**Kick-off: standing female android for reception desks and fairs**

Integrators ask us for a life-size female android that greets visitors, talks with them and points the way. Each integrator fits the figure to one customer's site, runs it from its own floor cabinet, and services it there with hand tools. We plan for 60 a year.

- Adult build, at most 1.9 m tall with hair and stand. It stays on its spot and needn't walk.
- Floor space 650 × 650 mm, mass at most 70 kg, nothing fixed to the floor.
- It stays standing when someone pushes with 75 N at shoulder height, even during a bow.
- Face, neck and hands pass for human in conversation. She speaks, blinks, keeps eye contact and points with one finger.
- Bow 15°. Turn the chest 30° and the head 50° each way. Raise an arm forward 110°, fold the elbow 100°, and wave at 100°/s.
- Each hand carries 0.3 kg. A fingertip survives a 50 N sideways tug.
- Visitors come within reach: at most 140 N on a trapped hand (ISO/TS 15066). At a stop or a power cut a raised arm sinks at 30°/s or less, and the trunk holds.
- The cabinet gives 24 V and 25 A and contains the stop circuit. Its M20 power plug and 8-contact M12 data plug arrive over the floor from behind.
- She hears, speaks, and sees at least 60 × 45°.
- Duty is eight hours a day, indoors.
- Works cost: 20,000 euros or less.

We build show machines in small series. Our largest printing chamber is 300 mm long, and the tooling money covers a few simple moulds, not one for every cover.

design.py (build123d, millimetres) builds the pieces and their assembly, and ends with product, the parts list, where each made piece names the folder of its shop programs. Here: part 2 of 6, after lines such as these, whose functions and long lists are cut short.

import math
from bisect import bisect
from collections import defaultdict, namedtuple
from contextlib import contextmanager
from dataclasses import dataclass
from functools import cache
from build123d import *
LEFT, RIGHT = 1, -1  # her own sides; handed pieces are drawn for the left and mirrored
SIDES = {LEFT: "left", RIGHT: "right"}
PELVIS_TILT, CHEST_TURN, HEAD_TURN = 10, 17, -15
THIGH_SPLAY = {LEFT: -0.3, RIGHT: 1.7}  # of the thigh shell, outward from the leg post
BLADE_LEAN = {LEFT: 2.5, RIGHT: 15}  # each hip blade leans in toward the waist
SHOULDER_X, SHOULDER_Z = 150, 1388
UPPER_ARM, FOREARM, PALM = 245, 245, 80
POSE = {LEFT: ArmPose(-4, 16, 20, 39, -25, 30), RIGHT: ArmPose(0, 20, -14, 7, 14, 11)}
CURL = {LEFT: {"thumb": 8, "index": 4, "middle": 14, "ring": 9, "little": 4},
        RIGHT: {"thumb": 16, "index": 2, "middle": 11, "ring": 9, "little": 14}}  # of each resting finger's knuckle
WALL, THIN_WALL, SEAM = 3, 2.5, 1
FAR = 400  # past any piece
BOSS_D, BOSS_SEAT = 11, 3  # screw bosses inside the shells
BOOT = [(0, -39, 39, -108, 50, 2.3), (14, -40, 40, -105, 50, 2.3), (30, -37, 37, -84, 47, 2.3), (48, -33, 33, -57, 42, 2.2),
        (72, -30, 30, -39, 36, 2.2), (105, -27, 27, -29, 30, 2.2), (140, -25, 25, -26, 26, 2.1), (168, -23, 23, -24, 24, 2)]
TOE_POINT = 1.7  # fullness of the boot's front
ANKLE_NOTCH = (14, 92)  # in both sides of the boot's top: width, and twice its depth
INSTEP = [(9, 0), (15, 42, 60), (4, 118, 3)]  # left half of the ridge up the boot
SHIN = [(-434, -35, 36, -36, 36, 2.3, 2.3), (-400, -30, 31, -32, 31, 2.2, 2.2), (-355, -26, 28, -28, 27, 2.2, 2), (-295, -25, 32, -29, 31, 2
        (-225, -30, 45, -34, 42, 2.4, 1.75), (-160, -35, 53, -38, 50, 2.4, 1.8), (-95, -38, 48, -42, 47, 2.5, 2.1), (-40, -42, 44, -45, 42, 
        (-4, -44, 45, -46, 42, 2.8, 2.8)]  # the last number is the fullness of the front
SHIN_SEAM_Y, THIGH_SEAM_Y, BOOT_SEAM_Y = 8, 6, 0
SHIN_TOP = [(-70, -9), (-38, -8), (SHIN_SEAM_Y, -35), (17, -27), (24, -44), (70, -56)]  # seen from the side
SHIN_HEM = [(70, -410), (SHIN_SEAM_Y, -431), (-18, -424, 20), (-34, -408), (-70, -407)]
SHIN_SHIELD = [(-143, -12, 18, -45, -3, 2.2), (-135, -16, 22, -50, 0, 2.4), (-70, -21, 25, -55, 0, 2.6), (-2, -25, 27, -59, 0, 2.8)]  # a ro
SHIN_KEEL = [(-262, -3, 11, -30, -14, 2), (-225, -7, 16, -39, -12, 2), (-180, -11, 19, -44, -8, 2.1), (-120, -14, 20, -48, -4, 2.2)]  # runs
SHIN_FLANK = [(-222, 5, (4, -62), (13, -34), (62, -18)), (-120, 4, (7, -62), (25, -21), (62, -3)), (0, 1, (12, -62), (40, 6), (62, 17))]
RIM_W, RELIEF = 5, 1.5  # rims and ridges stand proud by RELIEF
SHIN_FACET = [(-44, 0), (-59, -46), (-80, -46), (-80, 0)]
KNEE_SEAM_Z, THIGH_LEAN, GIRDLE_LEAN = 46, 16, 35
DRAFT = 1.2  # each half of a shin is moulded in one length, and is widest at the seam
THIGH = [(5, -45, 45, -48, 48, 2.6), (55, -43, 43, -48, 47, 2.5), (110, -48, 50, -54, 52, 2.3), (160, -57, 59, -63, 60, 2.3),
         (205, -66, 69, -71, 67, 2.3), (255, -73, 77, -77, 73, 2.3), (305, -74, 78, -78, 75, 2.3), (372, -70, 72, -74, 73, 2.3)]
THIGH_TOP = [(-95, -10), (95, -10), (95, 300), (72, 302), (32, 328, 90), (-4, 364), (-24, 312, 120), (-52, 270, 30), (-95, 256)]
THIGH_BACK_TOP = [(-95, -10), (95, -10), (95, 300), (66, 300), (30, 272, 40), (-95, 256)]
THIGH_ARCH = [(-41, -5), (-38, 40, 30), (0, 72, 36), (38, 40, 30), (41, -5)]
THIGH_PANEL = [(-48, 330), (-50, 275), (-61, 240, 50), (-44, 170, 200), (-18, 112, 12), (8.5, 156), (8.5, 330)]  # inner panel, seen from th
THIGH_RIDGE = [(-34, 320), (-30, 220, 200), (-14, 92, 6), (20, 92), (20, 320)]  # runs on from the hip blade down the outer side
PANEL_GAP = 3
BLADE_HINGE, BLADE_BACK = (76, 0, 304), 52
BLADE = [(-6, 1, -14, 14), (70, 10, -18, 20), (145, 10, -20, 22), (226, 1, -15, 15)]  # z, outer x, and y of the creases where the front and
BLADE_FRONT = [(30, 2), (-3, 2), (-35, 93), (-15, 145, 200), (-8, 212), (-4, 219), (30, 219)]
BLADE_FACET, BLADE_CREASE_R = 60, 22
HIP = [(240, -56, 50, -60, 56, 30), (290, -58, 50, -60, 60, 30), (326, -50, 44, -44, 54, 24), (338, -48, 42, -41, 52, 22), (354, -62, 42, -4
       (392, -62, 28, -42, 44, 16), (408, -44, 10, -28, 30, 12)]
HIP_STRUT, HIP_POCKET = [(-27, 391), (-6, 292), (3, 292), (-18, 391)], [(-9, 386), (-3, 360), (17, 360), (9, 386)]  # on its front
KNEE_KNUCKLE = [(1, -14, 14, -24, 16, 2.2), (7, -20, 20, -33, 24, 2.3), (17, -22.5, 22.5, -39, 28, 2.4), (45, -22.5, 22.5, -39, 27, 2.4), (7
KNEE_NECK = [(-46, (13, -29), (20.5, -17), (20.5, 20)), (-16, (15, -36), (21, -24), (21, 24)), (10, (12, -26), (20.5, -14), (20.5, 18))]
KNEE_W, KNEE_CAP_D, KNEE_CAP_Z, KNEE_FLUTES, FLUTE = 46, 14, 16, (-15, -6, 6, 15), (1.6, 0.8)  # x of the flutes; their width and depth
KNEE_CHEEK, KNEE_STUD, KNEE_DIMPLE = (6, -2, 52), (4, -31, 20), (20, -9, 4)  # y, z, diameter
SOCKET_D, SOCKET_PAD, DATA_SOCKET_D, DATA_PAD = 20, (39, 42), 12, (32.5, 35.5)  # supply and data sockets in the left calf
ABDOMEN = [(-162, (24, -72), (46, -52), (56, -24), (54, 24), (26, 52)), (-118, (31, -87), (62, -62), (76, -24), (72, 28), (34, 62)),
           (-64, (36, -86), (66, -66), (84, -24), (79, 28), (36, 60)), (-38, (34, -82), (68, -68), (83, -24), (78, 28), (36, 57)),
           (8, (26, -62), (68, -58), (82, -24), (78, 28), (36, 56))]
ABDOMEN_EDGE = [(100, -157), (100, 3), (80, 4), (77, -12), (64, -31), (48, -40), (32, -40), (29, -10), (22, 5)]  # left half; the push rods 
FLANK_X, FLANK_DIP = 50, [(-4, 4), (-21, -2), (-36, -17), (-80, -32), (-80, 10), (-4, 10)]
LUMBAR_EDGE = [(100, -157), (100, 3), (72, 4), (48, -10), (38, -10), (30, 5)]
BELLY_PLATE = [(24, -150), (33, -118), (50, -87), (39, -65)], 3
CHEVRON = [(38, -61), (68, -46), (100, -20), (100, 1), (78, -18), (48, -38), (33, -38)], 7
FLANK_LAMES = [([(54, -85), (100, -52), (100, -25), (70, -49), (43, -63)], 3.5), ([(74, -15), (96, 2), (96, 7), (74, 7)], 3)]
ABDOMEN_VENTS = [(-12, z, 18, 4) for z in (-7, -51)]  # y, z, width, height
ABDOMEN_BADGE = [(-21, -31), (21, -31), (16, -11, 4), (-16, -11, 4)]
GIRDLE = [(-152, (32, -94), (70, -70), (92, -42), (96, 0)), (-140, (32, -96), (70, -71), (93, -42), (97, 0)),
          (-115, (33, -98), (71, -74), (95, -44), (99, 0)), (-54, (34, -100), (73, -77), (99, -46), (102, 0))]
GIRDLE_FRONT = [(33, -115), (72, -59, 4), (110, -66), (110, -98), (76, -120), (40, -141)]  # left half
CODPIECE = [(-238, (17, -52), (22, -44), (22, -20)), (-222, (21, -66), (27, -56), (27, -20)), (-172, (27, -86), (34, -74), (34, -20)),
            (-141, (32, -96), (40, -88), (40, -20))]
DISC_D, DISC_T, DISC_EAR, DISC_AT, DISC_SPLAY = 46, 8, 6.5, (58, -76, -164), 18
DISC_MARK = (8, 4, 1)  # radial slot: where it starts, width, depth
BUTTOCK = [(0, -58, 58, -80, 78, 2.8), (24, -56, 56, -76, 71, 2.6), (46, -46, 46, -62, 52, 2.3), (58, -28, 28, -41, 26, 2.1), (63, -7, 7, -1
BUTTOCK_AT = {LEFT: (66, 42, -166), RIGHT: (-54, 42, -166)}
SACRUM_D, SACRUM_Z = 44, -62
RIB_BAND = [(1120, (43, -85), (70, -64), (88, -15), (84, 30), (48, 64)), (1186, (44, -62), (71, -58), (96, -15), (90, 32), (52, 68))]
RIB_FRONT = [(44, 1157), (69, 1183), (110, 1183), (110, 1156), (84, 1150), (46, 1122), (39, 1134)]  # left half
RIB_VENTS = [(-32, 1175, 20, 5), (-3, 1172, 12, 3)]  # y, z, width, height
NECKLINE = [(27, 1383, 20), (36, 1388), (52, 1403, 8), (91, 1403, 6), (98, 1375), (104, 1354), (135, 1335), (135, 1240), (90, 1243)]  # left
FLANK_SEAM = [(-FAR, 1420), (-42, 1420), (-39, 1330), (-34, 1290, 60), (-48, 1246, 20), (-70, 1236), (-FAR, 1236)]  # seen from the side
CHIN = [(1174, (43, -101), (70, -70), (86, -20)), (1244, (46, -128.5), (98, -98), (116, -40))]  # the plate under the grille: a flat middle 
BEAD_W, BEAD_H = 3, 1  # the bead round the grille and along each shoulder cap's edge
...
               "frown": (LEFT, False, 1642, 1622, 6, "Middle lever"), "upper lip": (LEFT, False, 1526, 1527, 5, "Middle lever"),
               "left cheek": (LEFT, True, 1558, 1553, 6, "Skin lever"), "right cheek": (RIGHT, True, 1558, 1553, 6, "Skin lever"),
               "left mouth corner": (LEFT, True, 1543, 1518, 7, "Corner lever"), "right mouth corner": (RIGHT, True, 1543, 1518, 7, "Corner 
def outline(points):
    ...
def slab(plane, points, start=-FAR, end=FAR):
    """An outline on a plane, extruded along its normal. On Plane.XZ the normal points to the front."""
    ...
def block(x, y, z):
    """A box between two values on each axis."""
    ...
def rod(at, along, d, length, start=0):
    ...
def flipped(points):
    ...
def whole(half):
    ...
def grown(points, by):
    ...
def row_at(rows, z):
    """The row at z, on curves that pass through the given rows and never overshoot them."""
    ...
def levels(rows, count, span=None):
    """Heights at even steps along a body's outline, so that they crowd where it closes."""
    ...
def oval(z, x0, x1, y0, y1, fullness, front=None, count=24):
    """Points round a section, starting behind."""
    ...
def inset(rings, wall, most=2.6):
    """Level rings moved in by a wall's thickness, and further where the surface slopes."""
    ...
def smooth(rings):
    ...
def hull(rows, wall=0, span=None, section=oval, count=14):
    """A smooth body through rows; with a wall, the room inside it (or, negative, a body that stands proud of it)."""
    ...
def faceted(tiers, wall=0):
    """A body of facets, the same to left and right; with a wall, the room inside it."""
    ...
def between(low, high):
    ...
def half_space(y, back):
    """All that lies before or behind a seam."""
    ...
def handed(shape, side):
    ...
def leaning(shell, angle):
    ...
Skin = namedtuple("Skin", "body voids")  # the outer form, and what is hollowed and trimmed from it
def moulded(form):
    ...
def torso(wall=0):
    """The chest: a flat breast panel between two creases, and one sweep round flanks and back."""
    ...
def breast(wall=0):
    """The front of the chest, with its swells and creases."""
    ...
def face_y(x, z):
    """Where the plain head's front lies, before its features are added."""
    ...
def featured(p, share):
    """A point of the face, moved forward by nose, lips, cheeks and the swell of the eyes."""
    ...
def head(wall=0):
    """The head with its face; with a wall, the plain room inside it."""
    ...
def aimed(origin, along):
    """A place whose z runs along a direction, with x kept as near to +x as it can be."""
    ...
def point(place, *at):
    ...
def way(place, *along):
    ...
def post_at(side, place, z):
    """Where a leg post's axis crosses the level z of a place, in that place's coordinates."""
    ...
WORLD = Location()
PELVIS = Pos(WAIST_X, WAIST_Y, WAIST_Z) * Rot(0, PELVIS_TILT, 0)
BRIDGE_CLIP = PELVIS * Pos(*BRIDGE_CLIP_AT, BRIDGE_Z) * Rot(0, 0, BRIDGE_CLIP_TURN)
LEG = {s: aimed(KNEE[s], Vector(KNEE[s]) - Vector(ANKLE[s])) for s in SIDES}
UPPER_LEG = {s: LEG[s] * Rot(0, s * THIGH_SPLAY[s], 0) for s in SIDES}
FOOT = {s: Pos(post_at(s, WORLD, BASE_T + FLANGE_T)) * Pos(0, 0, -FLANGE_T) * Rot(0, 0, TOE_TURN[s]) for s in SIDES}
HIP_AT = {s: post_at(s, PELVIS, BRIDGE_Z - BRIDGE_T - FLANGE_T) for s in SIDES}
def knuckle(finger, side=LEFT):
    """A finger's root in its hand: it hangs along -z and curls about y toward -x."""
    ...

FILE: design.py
# ================================================================ holes, bosses and turned outlines
Drilling = namedtuple("Drilling", "at along d depth tap tap_depth sink ream", defaults=(0, 0, 0, False))
UP, DOWN, FRONT, BACK = (0, 0, 1), (0, 0, -1), (0, -1, 0), (0, 1, 0)


def circle_of(pcd, count, z=0, start=None):
    start = 180 / count if start is None else start
    turns = [math.radians(start + 360 * k / count) for k in range(count)]
    return [(pcd / 2 * math.cos(t), pcd / 2 * math.sin(t), z) for t in turns]


def both(spots):
    return [(s * x, *rest) for x, *rest in spots for s in SIDES]


def drilled(spots, along, d, depth, ream=False):
    return [Drilling(at, along, d, depth, ream=ream) for at in spots]


def tapped(spots, along, thread, depth, through=False):
    return [Drilling(at, along, CORE[thread], depth if through else depth + 3 * PITCH[thread], thread, depth) for at in spots]


def sunk(spots, along, thread, depth):
    return [Drilling(at, along, CLEAR[thread], depth, sink=SUNK_HEAD * thread) for at in spots]


def drill(holes):
    """Cuts holes into the part that is being built."""
    tools = []
    for h in holes:
        mouth = [(h.sink / 2, 0), (h.d / 2, (h.sink - h.d) / 2)] if h.sink else [((h.tap or h.d) / 2, 0)]
        thread = [(h.tap / 2, h.tap_depth)] if h.tap else []
        core = [] if h.tap_depth == h.depth else [(h.d / 2, h.tap_depth)] * bool(h.tap) + [(h.d / 2, h.depth)]
        tools.append(aimed(h.at, h.along) * Solid.revolve(Plane.XZ * Face(outline([(0, 0), *mouth, *thread, *core, (0, h.depth)])), 360, Axis.Z))
    add(tools, mode=Mode.SUBTRACT)


def screw_bosses(seats, within, screw=3):
    """Bosses from the frame out to a shell, each counterbored from outside for its screw. A seat is a point on the frame and the way out."""
    add([rod(at, out, BOSS_D, 120) & within for at, out in seats])
    add([rod(at, out, CAP_HEAD[screw] + 0.9, 130, BOSS_SEAT) for at, out in seats], mode=Mode.SUBTRACT)
    add([rod(at, out, CLEAR[screw], BOSS_SEAT + 1, -1) for at, out in seats], mode=Mode.SUBTRACT)


def blind_posts(spots, within):
    """Posts from the chest's front plate to a shell, for tapping screws from behind."""
    feet = [(x, -FRAME_Y - FRAME_T, z) for x, z in both(spots)]
    add([rod(at, FRONT, BOSS_D, 120) & within for at in feet])
    add([rod(at, FRONT, PILOT[2.9], 9) for at in feet], mode=Mode.SUBTRACT)


Turning = namedtuple("Turning", "top outside inside")  # steps are (diameter, z at which it ends), from the top down


def contour(top, steps, sense):
    """Radius and z along the outside (sense 1) or the bore (-1) of a turned piece, with a lead-in on each outer corner."""
    points, air = [], -sense * math.inf
    radii = [air, *(d / 2 for d, _ in steps), air]
    for (d, end), start, before, after in zip(steps, [top, *(z for _, z in steps)], radii, radii[2:]):
        r, roomy = d / 2, d > 4.5 and start - end > 3 * LEAD_IN
        points += [(r - sense * LEAD_IN, start), (r, start - LEAD_IN)] if roomy and sense * (r - before) > 2 * LEAD_IN else [(r, start)]
        points += [(r, end + LEAD_IN), (r - sense * LEAD_IN, end)] if roomy and sense * (r - after) > 2 * LEAD_IN else [(r, end)]
    return points


def turned(turning, holes=()):
    with BuildPart() as piece:
        with BuildSketch(Plane.XZ):
            add(Face(outline(contour(turning.top, turning.outside, 1) + contour(turning.top, turning.inside, -1)[::-1])))
        revolve(axis=Axis.Z)
        if holes:
            drill(holes)
    return piece.part


# ================================================================ leg and pelvis armour
def tie_bosses(heights, post, within, back, d=POST_D):
    """Saddles on a post. One screw passes through the back shell and the post into the front shell."""
    out = BACK if back else FRONT
    add([post * (rod((0, 0, z), out, TIE_BOSS, 120, 14) - rod((0, 0, z - 20), UP, d + COAT_PLAY, 40)) & within for z in heights])
    if back:
        add([post * rod((0, 0, z), out, 9, 130, d / 2 + TIE_SEAT) for z in heights], mode=Mode.SUBTRACT)
    add([post * rod((0, 0, z), out, CLEAR[4] if back else PILOT[4.2], d - 1) for z in heights], mode=Mode.SUBTRACT)


def make_boot(side, back):
    post = FOOT[side].inverse() * LEG[side]

    def section(z, *row):
        lean = post_at(side, FOOT[side], z) * min(z / 60, 1)
        return [p + Vector(lean.X, lean.Y) for p in oval(z, *row, front=TOE_POINT + z / 300)]

    with BuildPart() as boot:
        add(hull(BOOT, section=section))
        if not back:
            add(hull(BOOT, -RELIEF, (3, 125), section) & slab(Plane.XZ, [(x + post_at(side, FOOT[side], z).X * (z > 0), z, *r) for x, z, *r in whole(INSTEP)], 10))
        add(hull(BOOT, THIN_WALL, (BOOT[0][0] - 1, BOOT[-1][0] + 1), section), mode=Mode.SUBTRACT)
        add(slab(Plane.YZ, oblong(post_at(side, FOOT[side], BOOT[-2][0]).Y, BOOT[-1][0], *ANKLE_NOTCH, 6)), mode=Mode.SUBTRACT)
        add(half_space(BOOT_SEAM_Y, back), mode=Mode.INTERSECT)
        tie_bosses(TIES["boot"], post, hull(BOOT, 1, section=section), back)
    return boot.part


def shin_flanks(wall=0):
    return [Solid.make_loft([Pos(middle, 0, z) * outline([(s * x, y) for x, y in grown([*edge, (70, -70)], wall)]) for z, middle, *edge in SHIN_FLANK]) for s in SIDES]


def shin_body(wall=0):
    def section(z, x0, x1, y0, y1, *fullness):
        lean = math.tan(math.radians(DRAFT))
        ring = [(p.X, p.Y * (y1 - SHIN_SEAM_Y if p.Y > 0 else SHIN_SEAM_Y - y0)) for p in oval(z, -1, 1, -1, 1, *fullness, count=32)]
        return [Vector((x0 + x1) / 2 + u * ((x1 - x0) / 2 - 2 * lean * abs(y)), SHIN_SEAM_Y + y, z) for u, y in ring[7:] + ring[:7]]

    return hull(SHIN, wall, section=section)


def drafted(at, along, d, length, draft=DRAFT):
    """A boss or a core pin that widens from d along its way."""
    return Solid.make_cone(d / 2, d / 2 + length * math.tan(math.radians(draft)), length, Plane(at, z_dir=along))


@cache
def shin_form(back, sockets):
    body, room = shin_body(), shin_body(THIN_WALL)
    if not back:
        body = body - shin_flanks() + hull(SHIN_KEEL, count=6) + hull(SHIN_SHIELD, count=20) - slab(Plane.YZ, SHIN_FACET)
        room = room - shin_flanks(THIN_WALL) + hull(SHIN_KEEL, THIN_WALL, count=6) + hull(SHIN_SHIELD[1:], THIN_WALL, count=5) - slab(Plane.YZ, grown(SHIN_FACET, THIN_WALL))
    post = rod((0, 0, 0), DOWN, POST_D + COAT_PLAY, FAR)
    for z in TIES["shin"]:  # saddles on the post
        if back:
            room -= drafted((0, 14, z), BACK, TIE_BOSS - 2, 60) - post
            body -= [drafted((0, POST_D / 2 + TIE_SEAT, z), BACK, 8.6, 60), rod((0, 0, z), BACK, CLEAR[4], POST_D, 15)]
        else:
            room -= drafted((0, -14, z), FRONT, 2 * 4.2, 60, DRAFT / 2) - [post, drafted((0, -60, z), BACK, PILOT[4.2] - 0.7, 50, DRAFT / 2)]
    for z, d, (inside, outside) in ((POST_PORT_Z, SOCKET_D, SOCKET_PAD), (DATA_PORT_Z, DATA_SOCKET_D, DATA_PAD)) * sockets:
        body = body + drafted((0, outside, z), FRONT, d + 12, outside - 20) - drafted((0, inside - 1, z), BACK, d + 0.3, 20)
        room += drafted((0, inside, z), FRONT, d + 6, inside - 12)
    return Skin(body & (slab(Plane.YZ, SHIN_TOP + SHIN_HEM) & half_space(SHIN_SEAM_Y, back)), [room])


def shin(side, back):
    body, (room,) = shin_form(back, back and side == LEFT)
    return Skin(handed(body, side), [handed(room, side)])


def shin_parting(back):
    """The mould parts along the seam, and then along the top edge as far as that rises."""
    (y, z), peak = SHIN_TOP[2], SHIN_TOP[3 if back else 1]
    share = SEAM / 2 / abs(peak[0] - y)
    return [(y + (peak[0] - y) * share, z + (peak[1] - z) * share), peak]


def make_shin(side, back):
    return moulded(shin(side, back))


BLADE_PIN = (BLADE_HINGE[0] - 10, 0, BLADE_HINGE[2] - 12)  # the screw that clamps a blade's lug
BLADE_LUG = (-8, 2)


def make_thigh(side, back):
    with BuildPart() as thigh:
        add(hull(THIGH))
        add(hull(THIGH, -RELIEF, (6, 85), count=5) & slab(Plane.XZ, grown(THIGH_ARCH, RIM_W)))
        if back:
            add(hull(THIGH, -2, (60, 200)) & slab(Plane.XZ, whole([(24, 80, 6), (32, 190, 10)]), -FAR, 0))  # hamstring panel
        else:
            add(hull(THIGH, -RELIEF, (88, 330)) & slab(Plane.YZ, THIGH_RIDGE, 0))
        add(hull(THIGH, WALL, (THIGH[0][0] - 1, THIGH[-1][0] + 1)), mode=Mode.SUBTRACT)
        if not back:
            add(slab(Plane.YZ, THIGH_PANEL, -FAR, 0), mode=Mode.SUBTRACT)
            add(rod(BLADE_PIN, FRONT, 22, 20, -BLADE_LUG[0]) & hull(THIGH, 1))
            add([rod(BLADE_PIN, FRONT, PILOT[4.2], 19), block((0, FAR), (BLADE_LUG[0], FAR), (BLADE_PIN[2] + 2, FAR))], mode=Mode.SUBTRACT)
        half = half_space(THIGH_SEAM_Y, back)
        half = half + between(0, KNEE_SEAM_Z - SEAM / 2) if back else half - between(0, KNEE_SEAM_Z)
        add(slab(Plane.XZ, THIGH_BACK_TOP if back else THIGH_TOP) - slab(Plane.XZ, THIGH_ARCH) & half, mode=Mode.INTERSECT)
        tie_bosses(TIES["thigh"], Rot(0, -THIGH_SPLAY[side], 0), hull(THIGH, 1), back)
    return leaning(handed(thigh.part, side), 0 if back else THIGH_LEAN)


PANEL_SEATS = [((-POST_D / 2, 0, z), (-1, 0, 0)) for z in (165, 231)]  # on the post


def make_thigh_panel(side):
    post = Rot(0, -THIGH_SPLAY[side], 0)
    with BuildPart() as panel:
        add(hull(THIGH))
        add(hull(THIGH, WALL), mode=Mode.SUBTRACT)
        add(slab(Plane.YZ, grown(THIGH_PANEL, -PANEL_GAP), -FAR, 0) & slab(Plane.XZ, THIGH_TOP), mode=Mode.INTERSECT)
        screw_bosses([(point(post, *at), way(post, *out)) for at, out in PANEL_SEATS], hull(THIGH, 1))
    return handed(panel.part, side)


def blade_body(wall=0):
    rings = [(z, [(x - BLADE_FACET, front - BLADE_FACET), (x, front, BLADE_CREASE_R - wall), (x, rear, BLADE_CREASE_R - wall), (x - BLADE_FACET, rear + BLADE_FACET)])
             for z, x, front, rear in BLADE]
    return Solid.make_loft([Pos(0, 0, z) * outline(grown(ring, -wall)) for z, ring in rings])


def make_hip_blade(side):
    lean, pelvis = Pos(BLADE_HINGE) * Rot(0, -BLADE_LEAN[side], 0), UPPER_LEG[side].inverse() * PELVIS
    x, _, z = BLADE_PIN
    with BuildPart() as blade:
        add(lean * blade_body())
        add(lean * blade_body(WALL), mode=Mode.SUBTRACT)
        add(lean * slab(Plane.XZ, BLADE_FRONT, -BLADE_BACK), mode=Mode.INTERSECT)
        add(slab(Plane.XZ, [(x - 7, z + 18), (x + 30, z + 18), (x + 30, z + 70), (x - 2, z + 70)], -BLADE_LUG[1], -BLADE_LUG[0]) & lean * blade_body(1))
        add(slab(Plane.XZ, [(x - 7, z - 7, 5), (x + 5.5, z - 7, 6), (x + 7, z + 20), (x - 7, z + 20)], -BLADE_LUG[1], -BLADE_LUG[0]))
        add(rod(BLADE_PIN, FRONT, CLEAR[4], 20, -20), mode=Mode.SUBTRACT)
        screw_bosses([[Vector(side * v.X, v.Y, v.Z) for v in (point(pelvis, *at), way(pelvis, *out))] for at, out in BLADE_SEATS[side]], lean * blade_body(1))
    return handed(blade.part, side)


def make_knee_block():
    """A round, fluted knuckle on a tapering neck, between two round cheeks."""
    bore, (wide, deep) = POST_D + COAT_PLAY, FLUTE
    with BuildPart() as knee:
        add(hull(KNEE_KNUCKLE, count=10))
        add(Part([block((x - wide / 2, x + wide / 2), (-50, -20), (KNEE_CAP_Z, 80)) for x in KNEE_FLUTES]) - hull(KNEE_KNUCKLE, deep, (8, 74), count=8), mode=Mode.SUBTRACT)
        add(faceted(KNEE_NECK))
        for (y, z, d), half, edge in ((KNEE_CHEEK, KNEE_W / 2 + 1, 3), (KNEE_STUD, KNEE_W / 2 + 5, 3.5), ((0, KNEE_CAP_Z, KNEE_CAP_D), KNEE_W / 2 + 4, 1.5)):
            drum = rod((0, y, z), (1, 0, 0), d, half, -half)
            add(drum.fillet(edge, drum.edges().filter_by(GeomType.CIRCLE)))
        add([rod((s * KNEE_W / 2, *KNEE_DIMPLE[:2]), (s, 0, 0), KNEE_DIMPLE[2], RELIEF) for s in SIDES], mode=Mode.SUBTRACT)
        add([block((-11, 11), (-y, 0), z) for y, z in ((24, (-43, -4)), (31, (KNEE_CAP_Z + 6, 68)))], mode=Mode.SUBTRACT)  # pockets
        add([rod((0, 0, -FAR / 2), UP, bore, FAR), block((-bore / 2, bore / 2), (0, FAR), (-FAR, FAR))], mode=Mode.SUBTRACT)
        add(rod((-FAR / 2, 0, KNEE_CAP_Z), (1, 0, 0), CLEAR[4], FAR), mode=Mode.SUBTRACT)
    return knee.part

HIP_FRONT = {LEFT: HIP_AT[LEFT].Y - HIP_FLANGE / 2, RIGHT: BRIDGE_FRONT}  # the bridge's front edge at each hip
HIP_SEATS = {s: [((HIP_AT[s].X + x, HIP_FRONT[s], BRIDGE_Z - BRIDGE_T / 2), FRONT) for x in (-8, 8)] for s in SIDES}
BRIDGE_ENDS = {s: HIP_AT[s].X + s * HIP_FLANGE / 2 for s in SIDES}
BLADE_SEATS = {s: [((BRIDGE_ENDS[s], HIP_AT[s].Y + 11, BRIDGE_Z - BRIDGE_T / 2), (s, 0, 0))] for s in SIDES}
GIRDLE_SEATS = [((s * 15, BRIDGE_FRONT, BRIDGE_Z - BRIDGE_T / 2), FRONT) for s in SIDES]
BUTTOCK_SEATS = {s: [((BUTTOCK_AT[s][0] + x, BRIDGE_BACK, BRIDGE_Z - BRIDGE_T / 2), BACK) for x in (-26, 26)] for s in SIDES}


def make_hip_housing(side):
    """Drawn in the pelvis' coordinates: an angular block with a strut, over the thigh's socket. It slides over the bridge's end from the front."""
    thigh, front, rear = PELVIS.inverse() * UPPER_LEG[side], HIP_FRONT[side] - 1, BRIDGE_BACK - 9
    placed = lambda shape: thigh * handed(shape, side)

    def body(wall):
        rings = [[Vector(x, y, z) for x, y in ((x0, y0 + c), (x0 + c, y0), (x1 - c, y0), (x1, y0 + c), (x1, y1 - c), (x1 - c, y1), (x0 + c, y1), (x0, y1 - c))]
                 for z, x0, x1, y0, y1, c in HIP]
        return Solid.make_loft([Wire.make_polygon(ring) for ring in inset(rings, wall, most=1.3)], ruled=True)

    with BuildPart() as hip:
        add(placed(body(0)))
        add(placed(body(-WALL) & slab(Plane.XZ, HIP_STRUT, 0)))
        add(placed(slab(Plane.XZ, HIP_POCKET, 0) - body(RELIEF)), mode=Mode.SUBTRACT)
        add(placed(body(WALL) & between(0, HIP[-1][0] - WALL)), mode=Mode.SUBTRACT)
        add(slab(Plane.YZ, [(-FAR, -FAR), (rear, -FAR), (rear, HIP_AT[side].Z - 1), (front, HIP_AT[side].Z - 1), (front, BRIDGE_Z + 10),
                            (rear, BRIDGE_Z + 10), (rear, 0), (-FAR, 0)]), mode=Mode.INTERSECT)
        add(slab(Plane.XZ, whole([(40, BRIDGE_Z + 2), (60, BRIDGE_Z + 2), (80, -118), (92, -60)])), mode=Mode.SUBTRACT)  # room of the abdomen
        add(slab(Plane.XZ, whole([(24, -241), (43, -150)]), 18), mode=Mode.SUBTRACT)  # room of the pelvis plate
        add(block((0, 100), (-14, 18), (BRIDGE_Z, HIP_CABLE_Z)), mode=Mode.SUBTRACT)  # the cables come up the left leg
        screw_bosses(HIP_SEATS[side], placed(body(2)))
    return hip.part


def make_abdomen(back):
    plates = [(whole(half), proud) for half, proud in (BELLY_PLATE, CHEVRON)[back:]] + [(edge, proud) for lame, proud in FLANK_LAMES for edge in (lame, flipped(lame))]
    with BuildPart() as cover:
        add(faceted(ABDOMEN))
        for edge, proud in plates:
            add(faceted(ABDOMEN, -proud) & slab(Plane.XZ, edge))
        add(rod((0, 50, SACRUM_Z), BACK, SACRUM_D, 19) if back else faceted(ABDOMEN, -RELIEF) & slab(Plane.XZ, ABDOMEN_BADGE, 0))
        add([faceted(ABDOMEN, THIN_WALL), *(slab(Plane.YZ, oblong(*vent, 1.9)) for vent in ABDOMEN_VENTS)], mode=Mode.SUBTRACT)
        add(half_space(4, back) & slab(Plane.XZ, whole(LUMBAR_EDGE if back else ABDOMEN_EDGE)), mode=Mode.INTERSECT)
        add([slab(Plane.YZ, FLANK_DIP, s * FLANK_X, s * FAR) for s in SIDES], mode=Mode.SUBTRACT)
        add(block((-FAR, FAR), (-42, 22), (-FAR, HIP_CABLE_Z)), mode=Mode.SUBTRACT)  # the leg cables pass here
        tie_bosses(TIES["spine"], WORLD, faceted(ABDOMEN, 1), back, SPINE_D)
    return cover.part


def disc_place(side):
    """A hip disc's back face, in the pelvis."""
    x, y, z = DISC_AT
    return Pos(side * x, y, z) * Rot(0, 0, side * DISC_SPLAY) * Rot(90, 0, 0) * Pos(0, 0, -DISC_T)


def make_pelvis_plate():
    slot = BRIDGE_Z - BRIDGE_T / 2
    with BuildPart() as girdle:
        add(faceted(GIRDLE))
        add(faceted(GIRDLE, WALL), mode=Mode.SUBTRACT)
        add(slab(Plane.XZ, whole(GIRDLE_FRONT), 40), mode=Mode.INTERSECT)
        add(faceted(CODPIECE) - faceted(CODPIECE, WALL) & slab(Plane.YZ, [(-FAR, -130), (-90, -130), (-72, -164), (-66, -178), (-30, -215), (-30, -237), (-FAR, -237)]))
        screw_bosses(GIRDLE_SEATS, faceted(CODPIECE, 1))
        add(slab(Plane.XZ, whole([(26, slot + 3.5), (22, slot - 3.5)]), 74), mode=Mode.SUBTRACT)
        for side in SIDES:  # ears for the hip discs, and the notch in each wing
            add(disc_place(side) * slab(Plane.XY, [(-side * 27, -9), (side * 10, -9, 6), (side * 10, 7, 6), (-side * 27, 3)], -DISC_EAR, 0))
            add([disc_place(side) * rod((0, 0, z), UP, d, 20) for z, d in ((-9, CLEAR[3]), (0, DISC_D + 1))], mode=Mode.SUBTRACT)
            add(slab(Plane.XZ, [(side * 86, -86, 2.9), (side * 120, -86), (side * 120, -80), (side * 86, -80, 2.9)]), mode=Mode.SUBTRACT)
    return leaning(girdle.part, GIRDLE_LEAN)


DISC = Turning(DISC_T, [(DISC_D - 4, DISC_T - 1.5), (DISC_D, 0)], [(0, 0)])
DISC_HOLES = tapped([(0, 0, 0)], UP, 3, 4.5)


def make_hip_disc():
    with BuildPart() as disc:
        add(turned(DISC, DISC_HOLES))
        with BuildSketch(Plane.XY.offset(DISC_T)):
            with Locations((DISC_D / 2, 0)):
                SlotCenterToCenter(DISC_D - 2 * DISC_MARK[0], DISC_MARK[1])
        extrude(amount=-DISC_MARK[2], mode=Mode.SUBTRACT)
    return disc.part


def make_buttock(side):
    """Drawn in the pelvis' coordinates."""
    place = Pos(BUTTOCK_AT[side]) * Rot(0, 0, 180) * Rot(90, 0, 0)
    with BuildPart() as shell:
        add(place * hull(BUTTOCK))
        add(place * hull(BUTTOCK, WALL, (-1, BUTTOCK[-1][0] - 4)), mode=Mode.SUBTRACT)
        add(faceted(ABDOMEN, -2.5), mode=Mode.SUBTRACT)
        screw_bosses(BUTTOCK_SEATS[side], place * hull(BUTTOCK, 1, (-3, BUTTOCK[-1][0] - 2)))
    return shell.part


# ================================================================ chest and arm armour
RIB_SEATS = [((s * PLATFORM[3][0], y, PLATFORM_Z + PLATFORM_T / 2), (s, 0, 0)) for s in SIDES for y in (-14, 6)]
BACK_SEATS = [((x, FRAME_Y + FRAME_T, z), BACK) for x, z in BACK_POSTS]
COLLAR_X = 92
COLLAR_SEATS, COLLAR_PIN = [((COLLAR_X, FRAME_Y + FRAME_T / 2, DECK_Z), UP)], (COLLAR_X, -FRAME_Y - FRAME_T / 2, DECK_Z)  # a screw behind and a pin in front


def make_rib_band():
    with BuildPart() as band:
        add(faceted(RIB_BAND))
        add(faceted(RIB_BAND, THIN_WALL), mode=Mode.SUBTRACT)
        add(slab(Plane.XZ, whole(RIB_FRONT)), mode=Mode.INTERSECT)
        screw_bosses(RIB_SEATS, faceted(RIB_BAND, 1))
        add([rod((s * (66 + x), 0, 1171 + z), FRONT, 2.5, 90, 45) for s in SIDES for x, z, _ in circle_of(6, 3, start=90)], mode=Mode.SUBTRACT)  # vents
        add([slab(Plane.YZ, oblong(*vent, 2.4)) for vent in RIB_VENTS], mode=Mode.SUBTRACT)
    return band.part


def make_breastplate():
    with BuildPart() as shell:
        add(breast())
        add(breast(-BEAD_H) & slab(Plane.XZ, grown(whole(GRILLE_EYE), BEAD_W), 40))
        add(breast(WALL), mode=Mode.SUBTRACT)
        add(slab(Plane.XZ, whole(NECKLINE), 0) - slab(Plane.XZ, whole(GRILLE_EYE)) & slab(Plane.YZ, FLANK_SEAM), mode=Mode.INTERSECT)
        add(slab(Plane.YZ, oblong(GUIDE_FRONT + 10, GUIDE_SCREW[1] - 2, 20, GUIDE_PITCH + 12, 3)), mode=Mode.SUBTRACT)  # the arms' cables pass here
        blind_posts(BREAST_POSTS, breast(1))
    return shell.part


def make_lower_breastplate():
    with BuildPart() as shell:
        add(faceted(CHIN))
        add(faceted(CHIN, -RELIEF) & between(1175, 1232) - Pos(0, 0, RIM_W + 1) * slab(Plane.XZ, whole(CHIN_PLATE)))
        add(faceted(CHIN, WALL), mode=Mode.SUBTRACT)
        add(slab(Plane.XZ, whole(CHIN_PLATE), 50) - slab(Plane.XZ, whole(GRILLE_EYE)), mode=Mode.INTERSECT)
        blind_posts(CHIN_POSTS, faceted(CHIN, 1))
    return shell.part


def make_grille():
    drum = lambda r: rod((0, GRILLE_Y + GRILLE_R, 1200), UP, 2 * r, 140)
    eye = Face(outline(grown(whole(GRILLE_EYE), -2)))
    w, h = (CELL_W - CELL_WEB) / 2, (4 * CELL_H / 3 - CELL_WEB) / 2
    spots = [((i + j % 2 / 2) * CELL_W, 1235 + j * CELL_H) for j in range(11) for i in range(-8, 9)]
    cells = [[(x, z + h), (x - w, z + h / 2), (x - w, z - h / 2), (x, z - h), (x + w, z - h / 2), (x + w, z + h / 2)] for x, z in spots if eye.is_inside((x, z, 0))]
    with BuildPart() as grille:
        add(drum(GRILLE_R) - drum(GRILLE_R - GRILLE_T))
        add(slab(Plane.XZ, grown(whole(GRILLE_EYE), 5), 0), mode=Mode.INTERSECT)
        add([slab(Plane.XZ, cell, 0) for cell in cells], mode=Mode.SUBTRACT)
        add(rod((0, GRILLE_Y + LENS_WEB, CAMERA_Z), BACK, CAMERA_D + 0.8, GRILLE_T), mode=Mode.SUBTRACT)  # the lens's seat
        blind_posts(GRILLE_POSTS, drum(GRILLE_R - 1))
    return grille.part


@cache
def flank_screws():
    hits = [torso(-RELIEF).faces().sort_by(Axis.Y)[-1].find_intersection_points(Axis((FAR, y, z), (-1, 0, 0)))[0] for y, z in FLANK_SCREWS]
    return [Drilling(tuple(at), tuple(normal * -math.copysign(1, normal.X)), PILOT[2.2], 6) for at, normal in hits]


def make_flank_plate(side):
    with BuildPart() as flank:
        add(torso(-RELIEF) & slab(Plane.YZ, FLANK_PLATE, 0))
        add(torso(), mode=Mode.SUBTRACT)
        add([rod(h.at, h.along, CLEAR[2], h.depth, -1) for h in flank_screws()], mode=Mode.SUBTRACT)
    return handed(flank.part, side)


@cache
def back_shell():
    with BuildPart() as shell:
        add(torso())
        add(torso(-3) & slab(Plane.XZ, BACK_BADGE, -FAR, 0))
        add(torso(WALL), mode=Mode.SUBTRACT)
        add(slab(Plane.YZ, BACK_SIDE) - slab(Plane.YZ, grown(FLANK_SEAM, SEAM)) - slab(Plane.YZ, ARM_HOLE), mode=Mode.INTERSECT)
        with BuildSketch(Plane.XZ.offset(-50)):  # the round vent over the power board
            with Locations((0, BACK_VENT_Z)):
                Circle(BACK_VENT_D / 2)
                Circle(BACK_VENT_D / 2 - 6, mode=Mode.SUBTRACT)
                for angle in (30, 90, 150):
                    Rectangle(2 * BACK_VENT_D, 5, rotation=angle, mode=Mode.SUBTRACT)
                Circle(5)
        extrude(amount=-60, mode=Mode.SUBTRACT)
        screw_bosses(BACK_SEATS, torso(1))
        drill(flank_screws())
        split(bisect_by=Plane.YZ.offset(SEAM / 4), keep=Keep.TOP)  # in halves for the printer's room
    return shell.part


def make_back_shell(side):
    return handed(back_shell(), side)


def make_collar_plate(side):
    def wedge(wall):
        rings = [(x, [(foot[0], DECK_Z - 10), foot, (*top, 6), (*ridge, 20), rear, (rear[0], DECK_Z - 10)]) for x, foot, top, ridge, rear in COLLAR]
        return Solid.make_loft([Plane.YZ.offset(x) * outline(grown(ring, -wall)) for x, ring in rings], ruled=True)

    with BuildPart() as collar:
        add(wedge(0))
        add(slab(Plane.XY, COLLAR_RECESS, COLLAR_HEM + 3, COLLAR_HEM + 40) - wedge(RECESS_DEPTH), mode=Mode.SUBTRACT)
        add(wedge(COLLAR_T) & block((0, COLLAR[-1][0] - COLLAR_T), (-FAR, FAR), (0, 5 * FAR)), mode=Mode.SUBTRACT)
        add(slab(Plane.XY, COLLAR_PLAN, COLLAR_HEM, COLLAR_HEM + 40), mode=Mode.INTERSECT)
        add(slab(Plane.YZ, oblong(0, SHOULDER_Z, 2 * FRAME_Y + 1, LARGE.od + 10, 12)), mode=Mode.SUBTRACT)  # clears the shoulder's drive
        add(rod(COLLAR_PIN, UP, BOSS_D - 2, 40) & wedge(COLLAR_T - 1))
        add(rod(COLLAR_PIN, UP, CLEAR[3], 6), mode=Mode.SUBTRACT)
        screw_bosses(COLLAR_SEATS, wedge(COLLAR_T - 1))
    return handed(collar.part, side)


def cap_body(wall):
    rings = inset([[Vector(*p, z) for p in [(-40, -deep), (x - 0.5 * (deep - facet), -deep), (x, -facet), (x, facet), (x - 0.5 * (deep - facet), deep + 2), (-40, deep + 2)]]
                   for z, x, deep, facet in SHOULDER_CAP], wall)
    drops = [0] * (len(rings) - 1) + [wall]
    return Solid.make_loft([Pos(0, 0, ring[0].Z - drop) * outline([(p.X, p.Y, 7 - wall) for p in ring]) for ring, drop in zip(rings, drops)], ruled=True)


def on_tube(angle, z):
    """A seat on the arm tube; the angle runs from the outer side toward the back."""
    out = Vector(1, 0, 0).rotate(Axis.Z, angle)
    return tuple(out * (ARM_TUBE_D / 2) + Vector(0, 0, z)), tuple(out)


UPPER_SEATS, LOWER_SEATS = [on_tube(a, -84) for a in (-40, 40, 140, 220)], [on_tube(a, -112) for a in (-40, 40, 140, 220)]


def make_shoulder_cap(side):
    """Hangs from a pin at its top; a spring keeps the runner inside its lower edge on the arm, which lifts it."""
    with BuildPart() as cap:
        add(cap_body(0))
        add(cap_body(-BEAD_H) - slab(Plane.XZ, grown(CAP_FRONT, -BEAD_W)) & between(CAP_FRONT[4][1] - 1, CAP_HINGE[2]))
        add(cap_body(THIN_WALL), mode=Mode.SUBTRACT)
        add(slab(Plane.XZ, CAP_FRONT), mode=Mode.INTERSECT)
        add([rod(CAP_HINGE, out, 8, 60, STAY_HALF + 0.3) & cap_body(1) for out in (FRONT, BACK)] + [rod(CAP_RUNNER, BACK, 6, 8, -8), rod(CAP_RIB, BACK, 4, STAY_HALF, 0.4)])
        add(rod(CAP_HINGE, BACK, CAP_PIN_D + 0.3, 60, -CAP_PIN_L / 2 - 1), mode=Mode.SUBTRACT)
    return handed(cap.part, side)


def arm_seam():
    """The line down either side of the upper arm."""
    return block((-50, 50), (-SEAM / 2, SEAM / 2), (ARM_END_Z - 1, 10)) - hull(ARM_SHELL, SEAM)


def make_upper_arm_shell(side):
    with BuildPart() as shell:
        add(hull(ARM_SHELL))
        add([hull(ARM_SHELL, THIN_WALL), arm_seam()], mode=Mode.SUBTRACT)
        add(slab(Plane.XZ, ARM_TONGUE) & between(ARM_SEAM_Z + SEAM / 2, FAR), mode=Mode.INTERSECT)
        screw_bosses(UPPER_SEATS, hull(ARM_SHELL, 1), 2)
    return handed(shell.part, side)


TRIM_SCREWS = [Drilling(tuple(Vector(at) + Vector(out) * 10), tuple(-Vector(out)), PILOT[2.2], 8.5) for at, out in (on_tube(a, ARM_END_Z + 5) for a in (-51, -129))]


def elbow_arch(rim):
    return slab(Plane.XZ, whole([(ARM_ARCH_W / 2 + rim + 3, ARM_END_Z - 30), (ARM_ARCH_W / 2 + rim - 1, ARM_ARCH_Z + rim, 30)]), 0)


def make_lower_arm_shell():
    with BuildPart() as shell:
        add(hull(ARM_SHELL))
        add([hull(ARM_SHELL, THIN_WALL), arm_seam(), elbow_arch(0)], mode=Mode.SUBTRACT)
        add(between(ARM_END_Z, ARM_SEAM_Z - SEAM / 2), mode=Mode.INTERSECT)
        screw_bosses(LOWER_SEATS, hull(ARM_SHELL, 1), 2)
        add([rod(h.at, h.along, 5, 8) & hull(ARM_SHELL, 1) for h in TRIM_SCREWS])
        drill(TRIM_SCREWS)
    return shell.part


def make_arch_trim():
    with BuildPart() as trim:
        add(hull(ARM_SHELL, -TRIM_T) & elbow_arch(ARM_ARCH_RIM + 1) & between(ARM_END_Z, 0))
        add([hull(ARM_SHELL), elbow_arch(0)], mode=Mode.SUBTRACT)
        drill([h._replace(d=CLEAR[2]) for h in TRIM_SCREWS])
    return trim.part


CUFF_EARS = [(x, CUFF_SEAM_Y, z) for x, z in both([CUFF_EAR])]
CUFF_SCREW_Z = -CUFF_DROP - CHEEK_H / 2
CUFF_SEATS = [((s * (CHEEK_X + CHEEK_T / 2), 0, CUFF_SCREW_Z), (s, 0, 0)) for s in SIDES]


def make_cuff(side, back):
    out = BACK if back else FRONT
    with BuildPart() as cuff:
        add(hull(CUFF, count=6))
        add(hull(CUFF, -1.2, (CUFF[0][0] - 0.5, CUFF_RING_Z), count=4))
        add(hull(CUFF, -1.5, (CUFF_RING_Z, -30), count=4) & slab(Plane.XZ, whole(CUFF_SHIELD), 0))
        add([rod(at, out, 7.5, CUFF_EAR_L) for at in CUFF_EARS])
        add(hull(CUFF, THIN_WALL, (CUFF[0][0] - 2, CUFF[-1][0]), count=6) - slab(Plane.YZ, grown(CUFF_SCOOP, RELIEF)), mode=Mode.SUBTRACT)
        add(slab(Plane.YZ, CUFF_SCOOP), mode=Mode.SUBTRACT)
        add(slab(Plane.YZ, CUFF_SIDE) - block((20, 50), (-22, 18), (-CUFF_DROP - 2, 0)), mode=Mode.INTERSECT)
        add(block((-FAR, FAR), (CUFF_SEAM_Y, FAR * out[1]), (-FAR, FAR)), mode=Mode.INTERSECT)
        if back:
            add(rod(CUFF_PORT, BACK, GROMMET_HOLE, 30), mode=Mode.SUBTRACT)
        else:
            screw_bosses(CUFF_SEATS, hull(CUFF, 1, count=6))
            add(rod(CUFF_INLET[0], Vector(CUFF_INLET[1]) - CUFF_INLET[0], GROMMET_HOLE, math.dist(*CUFF_INLET)), mode=Mode.SUBTRACT)
        add([rod(at, out, PILOT[2.9] if back else CLEAR[3], CUFF_EAR_L) for at in CUFF_EARS], mode=Mode.SUBTRACT)
        add([rod(at, FRONT, 6, 30, CUFF_EAR_L) for at in CUFF_EARS], mode=Mode.SUBTRACT)
    return handed(cuff.part, side)


# ================================================================ skin and hair
@cache
def forearm(wall):
    return hull(FOREARM_ROWS, wall, (WRIST_FREE[1] - FOREARM, FOREARM_ROWS[-1][0] - FOREARM_LIP), count=10)


def wrist_bend(side, z):
    """Where the level z of a straight glove lies once the wrist is bent; z counts from the wrist."""
    low, high = WRIST_FREE
    t = min(max((high - z) / (high - low), 0), 1)
    return Rot(0, -POSE[side].wrist * t * t * (3 - 2 * t), 0)


def arm_and_palm(side, wall=0):
    """Forearm and palm in one sweep; with a wall, the room inside them."""
    def section(z, x0, x1, y0, y1, fullness, count=24):
        middle, swells = Vector((x0 + x1) / 2, (y0 + y1) / 2, z), [swell for swell in GLOVE_SWELLS.values() if swell[2][0][0] < z < swell[2][-1][0] and not wall]
        rise = lambda angle: sum(row_at(run, z)[1] * math.exp(-(math.remainder(angle - at, 360) / spread) ** 2) for at, spread, run in swells)
        return [p + (p - middle) * rise(90 + 360 * (k + 1) / count) for k, p in enumerate(oval(z, x0, x1, y0, y1, fullness, count=count))]

    heights = levels(GLOVE_ROWS, 36, (-PALM - 3, GLOVE_ROWS[-1][0] - FOREARM_LIP) if wall else None)
    rings = inset([section(*row_at(GLOVE_ROWS, z)) for z in heights], wall)
    return smooth([[point(wrist_bend(side, z), *p) for p in ring] for z, ring in zip(heights, rings)])


def finger_sweep():
    """The room that a finger's root needs as it curls."""
    r = KNUCKLE_R + 0.3
    room = block((-60, r), (-r, r), (-60, r))
    return room.fillet(r - 0.5, room.edges())


def palm_room():
    return hull(HAND_ROWS, SKIN, (GUIDE_Z - PALM, WRIST_FREE[0]), count=7)


def thumb_room(low=GUIDE_Z, play=0):
    return knuckle("thumb") * hull(THUMB_BALL, SKIN - play, (low, THUMB_BALL[-2][0] + play), count=6)


def finger_bow(length, z):
    return -FINGER_BOW * length * (min(z, 0) / length) ** 2


def middle_joint(size):
    z = -JOINT_SHARE * FINGER_LENGTH[size]
    return Pos(finger_bow(FINGER_LENGTH[size], z), 0, z)


def tip_place(size, curl):
    """The fingertip, seen from the first bone."""
    return middle_joint(size) * Rot(0, curl, 0) * middle_joint(size).inverse()


def finger_body(size, wall, curl=0, bend=0, root=None):
    """A tapering, slightly bowed finger that hangs from a ball about its knuckle, or from a root in the hand. curl bends the knuckle, and bend the middle joint."""
    length = FINGER_LENGTH[size]
    rows = [(-share * length + wall * (share > 0.8) * share, max(deep - wall, 0.8), max(wide - wall, 0.8)) for share, deep, wide in reversed(FINGER_RADII)]
    ball = [(z, r, r) for z in (KNUCKLE_TOP / 2, KNUCKLE_TOP) for r in [math.sqrt((KNUCKLE_R - wall) ** 2 - z * z)]]
    rows, rings, eased = rows[:-1] + root if root else rows + ball, [], lambda share: min(max(share, 0), 1)
    for z in levels(rows, 26):
        (_, deep, wide), bow = row_at(rows, z), finger_bow(length, z)
        place = Rot(0, curl * (eased(0.5 - z / KNUCKLE_R) if root else 1), 0) * tip_place(size, bend * eased(0.5 - (z + JOINT_SHARE * length) / JOINT_R))
        rings.append([point(place, *p) for p in oval(z, bow - deep, bow + deep, -wide, wide, 2, count=10)])
    return smooth(rings)


def nail(size, flesh):
    length = FINGER_LENGTH[size]
    return hull(NAIL, count=7, section=lambda z, *row: [p + (finger_bow(length, z - length - flesh) + flesh, p.Y * flesh / 5, -length - flesh) for p in oval(z, *row, count=10)])

@cache
def glove(side):
    hand, fingers, nails, rooms = wrist_bend(side, -PALM), [], [], []
    for finger, size in FINGERS.items():
        root, curl = hand * knuckle(finger), CURL[side][finger]
        bend, (flesh, rows) = tip_bend(size, curl), (THUMB_FLESH, THUMB_ROOT) if finger == "thumb" else (0, FINGER_ROOT)
        fingers.append(root * finger_body(size, -flesh, curl, bend, rows))
        nails.append(root * Rot(0, curl, 0) * tip_place(size, bend) * nail(size, flesh))
        rooms.append(root * finger_body(size, FINGER_SKIN, curl, bend))
    top, _, r, *_ = GLOVE_ROWS[-1]
    mouth = rod((0, 0, top + 1), DOWN, 2 * (r - SKIN - 2), FOREARM_LIP + 2)  # leaves a lip that hooks over the former's rim
    port = rod((0, 0, FOREARM_PORT_Z + FOREARM), BACK, FOREARM_PORT_D, 40)
    core = arm_and_palm(side, SKIN) + hand * thumb_room(-2, GLUE_PLAY) + rooms + [mouth, port]
    return Skin(handed(arm_and_palm(side) + fingers + nails, side), [handed(core, side)])


def glove_parting(side):
    """x and z along the middle of the wrist, the palm and the ring finger."""
    size, curl = FINGERS["ring"], CURL[side]["ring"]
    root = wrist_bend(side, -PALM) * knuckle("ring") * Rot(0, curl, 0)
    tip = point(root * tip_place(size, curl), finger_bow(FINGER_LENGTH[size], -FINGER_LENGTH[size]), 0, -FINGER_LENGTH[size])
    return [(side * p.X, p.Z) for p in (Vector(), root.position, (root * middle_joint(size)).position, tip)]


def make_glove(side):
    """One seamless skin from the cuff to the fingertips, Shore 00-30. It grips former, palm and bones, and stretches and folds over the joints between them."""
    return moulded(glove(side))


def eye_balls(r):
    return [Pos(s * EYE_X, EYE_Y, EYE_Z) * Rot(0, 0, 90) * Solid.make_sphere(r) for s in SIDES]


def pad_sockets():
    """Cups on the inside of the face, which reach a little past the middle of each lever's pad, and the pad's room in each."""
    pads = [face_servos()[name][2] * Pos(LEVERS[lever][0], 0, LEVERS[lever][1]) for name, (*_, lever) in SKIN_LEVERS.items()] + [LIP_LEVER * Pos(LIP_LEVER_L, 0, sum(LIP_HUB) / 2)]
    r, half = PAD_R + PAD_SOCKET, PAD_T / 2 + PAD_SOCKET
    cup, room = block((-2, 14), (-r, r), (-half, half)), rod((0, 0, -(PAD_T + SKIN_PLAY) / 2), UP, 2 * PAD_R + SKIN_PLAY, PAD_T + SKIN_PLAY)
    return [pad * cup for pad in pads], [pad * room for pad in pads]


def lip(half):
    rows, rings = flipped(half[1:]) + half, []
    for k in range(19):
        x, low, high, proud = row_at(rows, half[-1][0] * (k / 9 - 1))
        spots = [((low + high) / 2 + (high - low) / 2 * math.sin(t), math.cos(t)) for t in (math.tau * n / 10 for n in range(10))]
        rings.append([featured(Vector(x, face_y(x, MOUTH_Z + z), MOUTH_Z + z), 1) + (0, 1.2 + deep * (proud + 1.2 if deep < 0 else 1), 0) for z, deep in spots])
    return smooth(rings)


def face_skin():
    slit = [(EYE_X + x, EYE_Z + z, *r) for x, z, *r in EYE_SLIT]
    mouth = [(x, MOUTH_Z + z, *r) for x, z, *r in MOUTH_SLIT]
    openings = [slab(Plane.XZ, opening, 60) for opening in (slit, flipped(slit), mouth)]
    throat = lambda r, low, high: rod((0, 0, 0), UP, 2 * r, high, low).rotate(Axis.Z, 90)
    skirt = throat(THROAT_R, 1450, 1499) & slab(Plane.YZ, THROAT_SKIRT)
    cups, rooms = pad_sockets()
    x, y, z, r = NOSTRIL
    face = head() + [skirt, lip(UPPER_LIP), lip(LOWER_LIP)] - [Pos(s * x, y, z) * Rot(0, 90, 0) * Solid.make_sphere(r) for s in SIDES]
    return Skin(face, [slab(Plane.YZ, HOOD), head(FACE_SKIN) - cups, *rooms, throat(THROAT_R - 1.5, 1440, 1512), *eye_balls(LID_R + 0.4), *openings])


def make_face_skin():
    return moulded(face_skin())  # a hood that is stretched over the skull; Shore 00-30, so that the small servos can move it


def neck_skin():
    low, high = NECK_ROWS[0][0], NECK_ROWS[-1][0]
    frame = slab(Plane.YZ, [(-39, 1300), (-39, 1410), (-24, 1419), (24, 1419), (36, DECK_Z + PLATE_T), (FAR, DECK_Z + PLATE_T), (FAR, 1300)])

    def section(z, *row):
        x, level, slope, long, wide, height = COLLAR_BONE
        rise = lambda p: height * math.exp(-((abs(p.X) - x) / long) ** 4 - ((z - level - slope * (abs(p.X) - x)) / wide) ** 2) * (p.Y < 0)
        return [p - (0, rise(p), 0) for p in oval(z, *row, count=48)]

    return Skin(hull(NECK_ROWS, section=section, count=32), [hull(NECK_ROWS, SKIN, (low - 1, high + 1), count=32), frame, Pos(0, 0, -SKIN_PLAY) * Rot(0, 0, HEAD_TURN) * head()])


def make_neck_skin():
    return moulded(neck_skin())  # parted from the face under the jaw


def make_wig():
    def locks(z, *row):
        depth = lambda k: LOCK_DEPTH * (k % 2) * (1 + 0.5 * math.sin(2.4 * k))
        return [Vector(p.X * (1 - depth(k)), p.Y * (1 - depth(k)), z) for k, p in enumerate(oval(z, *row, count=2 * WIG_LOCKS))]

    def combed(rows, wall, section):
        """Each lock is a face of its own, from the crown to the hem."""
        return Solid.make_loft([Wire.make_polygon(ring) for ring in inset([section(*row_at(rows, z)) for z in levels(rows, 16)], wall)])

    cap = [(z, -half, half, front, back, max(n, 2.2)) for z, half, front, back, n in HEAD_ROWS if z >= 1610]
    tips = [(WIG_WINDOW * (1 - k / FRINGE_LOCKS), FRINGE_Z + (9 + 4 * math.sin(2.4 * k)) * (k % 2 == 0)) for k in range(2 * FRINGE_LOCKS + 1)]
    with BuildPart() as wig:
        add(combed(WIG_ROWS, 0, locks))
        add(combed([(1420, -60, 60, -84, 58, 2.3), (1470, -58, 58, -88, 62, 2.4), (1540, -70, 70, -90, 82, 2.7), *cap], -1.7, oval), mode=Mode.SUBTRACT)
        add(slab(Plane.XZ, [(-WIG_WINDOW + 6, 1400), (WIG_WINDOW - 6, 1400), (WIG_WINDOW + 2, 1580), *tips, (-WIG_WINDOW - 2, 1580)], 20), mode=Mode.SUBTRACT)
        add(slab(Plane.YZ, WIG_HEM), mode=Mode.SUBTRACT)
    return wig.part


# ================================================================ plates and brackets
Plate = namedtuple("Plate", "thickness rim windows bores holes")  # rim and windows are outlines, bores are (x, y, d): all cut by laser
Bracket = namedtuple("Bracket", "width tail reach rise eye foot_bore eye_bore holes")


def oblong(x, y, w, h, r):
    return [(x + u * w / 2, y + v * h / 2, r) for u, v in ((-1, -1), (1, -1), (1, 1), (-1, 1))]


def blank_of(spec):
    with BuildSketch() as blank:
        add(spec.rim if isinstance(spec.rim, Face) else Face(outline(spec.rim)))
        for window in spec.windows:
            add(Face(outline(window)), mode=Mode.SUBTRACT)
        for x, y, d in spec.bores:
            with Locations((x, y)):
                Circle(d / 2, mode=Mode.SUBTRACT)
    return blank.face()


def plate(spec):
    blank = blank_of(spec)
    with BuildPart() as piece:
        extrude(blank, spec.thickness, dir=UP)
        drill(spec.holes)
    return piece.part


def bracket(spec):
    """A bent angle: its foot lies on z = 0 about the origin, and its eye stands at x = reach, z = rise."""
    bend, half = BEND_R + PLATE_T, spec.width / 2
    with BuildPart() as piece:
        with BuildSketch(Plane.XZ):
            add(Face(outline([(-spec.tail, 0), (spec.reach, 0, bend), (spec.reach, spec.rise), (spec.reach - PLATE_T, spec.rise),
                              (spec.reach - PLATE_T, PLATE_T, BEND_R), (-spec.tail, PLATE_T)])))
        extrude(amount=half, both=True)
        fillet(piece.edges().filter_by(Axis.Z).group_by(Axis.X)[0], TAIL_R)
        with BuildSketch(Plane.YZ.offset(spec.reach)):
            with Locations((0, spec.rise)):
                Circle(spec.eye)
        extrude(amount=-PLATE_T)
        drill(drilled([(spec.reach, 0, spec.rise)], (-1, 0, 0), spec.eye_bore, PLATE_T) + drilled([(0, 0, 0)], UP, spec.foot_bore, PLATE_T) + spec.holes)
    return piece.part


def seat_threads(seats, depth, through=False, place=WORLD, screw=3):
    return [h for at, out in seats for h in tapped([tuple(point(place, *at))], tuple(-way(place, *out)), screw, depth, through)]


def mount_holes(m):
    return sunk(circle_of(m.mount_pcd, m.screws, PLATE_T), DOWN, 3, PLATE_T)


def hub_holes(m):
    return sunk(circle_of(m.hub_pcd, m.screws, PLATE_T), DOWN, 3, PLATE_T)


def in_eye(holes, reach, rise):
    return [h._replace(at=(reach, h.at[1], rise + h.at[0]), along=(-1, 0, 0)) for h in holes]


# ================================================================ stand and waist
FOOT_HOLES = sunk([(x, y, FLANGE_T) for x, y in FOOT_SCREWS], DOWN, 8, FLANGE_T)
BASE = Plate(BASE_T, (Circle(BASE_D / 2) - Pos(0, BASE_FLAT + FAR) * Rectangle(2 * FAR, 2 * FAR)).face(), [], [],
             tapped([tuple(point(FOOT[s], x, y)) for s in SIDES for x, y in FOOT_SCREWS], DOWN, 8, BASE_T, True))
FOOT_PLATE = Plate(FLANGE_T, whole(FOOT_FLANGE), [], [(0, 0, 10)], FOOT_HOLES)
HIP_CORNERS, HIP_DOWELS = both([(HIP_SCREW, -HIP_SCREW), (HIP_SCREW, HIP_SCREW)]), [(0, s * HIP_SCREW, FLANGE_T) for s in SIDES]
HIP_PLATE = Plate(FLANGE_T, oblong(0, 0, HIP_FLANGE, HIP_FLANGE, 8), [], [(0, 0, HIP_PORT)],
                  tapped([(x, y, FLANGE_T) for x, y in HIP_CORNERS], DOWN, 6, FLANGE_T, True) + drilled(HIP_DOWELS, DOWN, DOWEL_D, FLANGE_T))
HIP_HOLES = drilled([(HIP_AT[s].X + x, HIP_AT[s].Y + y, BRIDGE_T) for s in SIDES for x, y in HIP_CORNERS], DOWN, CLEAR[6], BRIDGE_T)
BRIDGE_DOWELS = drilled([(HIP_AT[s].X + x, HIP_AT[s].Y + y, 0) for s in SIDES for x, y, _ in HIP_DOWELS], UP, DOWEL_D, BRIDGE_T)
DOWEL_DEEP = DOWEL_L / 2 + 0.5
SPINE_DOWELS = [h for z, along in ((BRIDGE_Z, UP), (-YOKE_RISE, DOWN)) for h in drilled([(0, s * YOKE_DOWEL, z) for s in SIDES], along, DOWEL_D, DOWEL_DEEP)]
SPINE_FOOT = drilled(circle_of(26, 4), UP, CLEAR[6], BRIDGE_T)
BRIDGE_PLACE = Pos(0, 0, BRIDGE_Z - BRIDGE_T)
BRIDGE_CLIP_SPOT = tuple(point((PELVIS * BRIDGE_PLACE).inverse() * BRIDGE_CLIP, CLIP_SCREW, 0, 0))
BRIDGE = Plate(BRIDGE_T, [(BRIDGE_ENDS[RIGHT], BRIDGE_FRONT, 10), (34, BRIDGE_FRONT, 10), (44, HIP_FRONT[LEFT], 6),
                          (BRIDGE_ENDS[LEFT], HIP_FRONT[LEFT], 8), (BRIDGE_ENDS[LEFT], BRIDGE_BACK, 14), (BRIDGE_ENDS[RIGHT], BRIDGE_BACK, 5)],
               [], [(at.X, at.Y, HIP_PORT) for at in HIP_AT.values()],
               HIP_HOLES + SPINE_FOOT + tapped(both([(*ROD_FOOT, BRIDGE_T)]) + [BRIDGE_CLIP_SPOT], DOWN, 5, BRIDGE_T, True)
               + BRIDGE_DOWELS + drilled([(0, s * YOKE_DOWEL, 0) for s in SIDES], UP, DOWEL_D, BRIDGE_T)
               + seat_threads(GIRDLE_SEATS + [seat for s in SIDES for seat in HIP_SEATS[s] + BLADE_SEATS[s] + BUTTOCK_SEATS[s]], 6, place=BRIDGE_PLACE.inverse()))
SPINE = Turning(-YOKE_RISE, [(SPINE_D, BRIDGE_Z)], [(0, BRIDGE_Z)])
SPINE_HOLES = (tapped(circle_of(26, 4, BRIDGE_Z), UP, 6, 12) + tapped([(0, s * YOKE_SCREW, -YOKE_RISE) for s in SIDES], DOWN, 5, 10)
               + drilled([(0, SPINE_D / 2, z) for z in TIES["spine"]], FRONT, CLEAR[4], SPINE_D) + SPINE_DOWELS)
YOKE = whole([(YOKE_W / 2 - YOKE_EAR, YOKE_BASE - YOKE_RISE, YOKE_R), (YOKE_W / 2 - YOKE_EAR, YOKE_DEEP / 2), (YOKE_W / 2, YOKE_DEEP / 2, YOKE_R), (YOKE_W / 2, -YOKE_RISE, YOKE_R)])
YOKE_FOOT = drilled(both([(YOKE_SCREW, 0, YOKE_BASE - YOKE_RISE)]), DOWN, CLEAR[5], YOKE_BASE)
YOKE_HOLES = YOKE_FOOT + drilled(both([(YOKE_DOWEL, 0, -YOKE_RISE)]), UP, DOWEL_D, DOWEL_DEEP) + drilled([(YOKE_W / 2, 0, 0)], (-1, 0, 0), BUSH_D, YOKE_W, ream=True)
CROSS = oblong(0, 0, CROSS_W, CROSS_W, 6)
CROSS_HOLES = [h for x, y, _ in circle_of(2, 4, start=0) for h in tapped([(x * CROSS_W / 2, y * CROSS_W / 2, 0)], (-x, -y, 0), 6, 10, True)]
STUD_HOLES = drilled(both([(*ROD_HEAD, PLATFORM_T)]), DOWN, CLEAR[5], PLATFORM_T)
PLATFORM_HUB = sunk(circle_of(LARGE.hub_pcd, LARGE.screws), UP, 3, PLATFORM_T)
PLATFORM_DOWELS = drilled(both([(YOKE_DOWEL, 0, 0)]), UP, DOWEL_D, PLATFORM_T)
PLATFORM_PLATE = Plate(PLATFORM_T, whole(PLATFORM), [], [(0, 0, HUB_PILOT + 0.2)], PLATFORM_HUB + STUD_HOLES + tapped(both([(YOKE_SCREW, 0, 0)]), UP, 5, PLATFORM_T, True)
                       + PLATFORM_DOWELS + seat_threads(RIB_SEATS, 6, place=Pos(0, 0, -PLATFORM_Z)))


def make_base_plate():
    return plate(BASE)


def make_foot_flange():
    return plate(FOOT_PLATE)


def make_hip_flange():
    return plate(HIP_PLATE)


def post_ends(side):
    """The planes on which a leg post is sawn, in its own coordinates."""
    return [Plane(LEG[side].inverse() * place) for place in (FOOT[side] * Pos(0, 0, FLANGE_T), PELVIS * Pos(HIP_AT[side]))]


def sleeved_ties(side):
    return [z for z in TIES["thigh"] + TIES["shin"] if side == LEFT]


def post_holes(side):
    r, wall = POST_D / 2, POST_WALL + 1
    return ([Drilling((0, r, z), FRONT, TIE_SLEEVE[1] + GLUE_PLAY if z in sleeved_ties(side) else CLEAR[4], POST_D) for shell in ("thigh", "shin", "boot") for z in TIES[shell]]
            + drilled([(0, r, z) for z in (POST_PORT_Z, DATA_PORT_Z) if side == LEFT], FRONT, POST_PORT, 12)
            + tapped([(side * x, y, z) for (x, y, z), _ in PANEL_SEATS], (side, 0, 0), 3, wall, True)
            + [h for s in SIDES for h in tapped([(s * r, 0, KNEE_CAP_Z)], (-s, 0, 0), 4, wall, True)])


def make_leg_post(side):
    foot, hip = post_ends(side)
    with BuildPart() as post:
        with BuildSketch(Plane.XY.offset(foot.origin.Z - POST_D)):
            Circle(POST_D / 2)
            Circle(POST_D / 2 - POST_WALL, mode=Mode.SUBTRACT)
        extrude(amount=hip.origin.Z - foot.origin.Z + 2 * POST_D)
        split(bisect_by=foot, keep=Keep.TOP)
        split(bisect_by=hip, keep=Keep.BOTTOM)
        drill(post_holes(side))
    return post.part


def make_pelvis_bridge():
    return plate(BRIDGE)


def make_spine():
    return turned(SPINE, SPINE_HOLES)


def make_waist_yoke():
    with BuildPart() as yoke:
        with BuildSketch(Plane.XZ):
            add(Face(outline(YOKE)))
        extrude(amount=YOKE_DEEP / 2, both=True)
        drill(YOKE_HOLES)
    return yoke.part
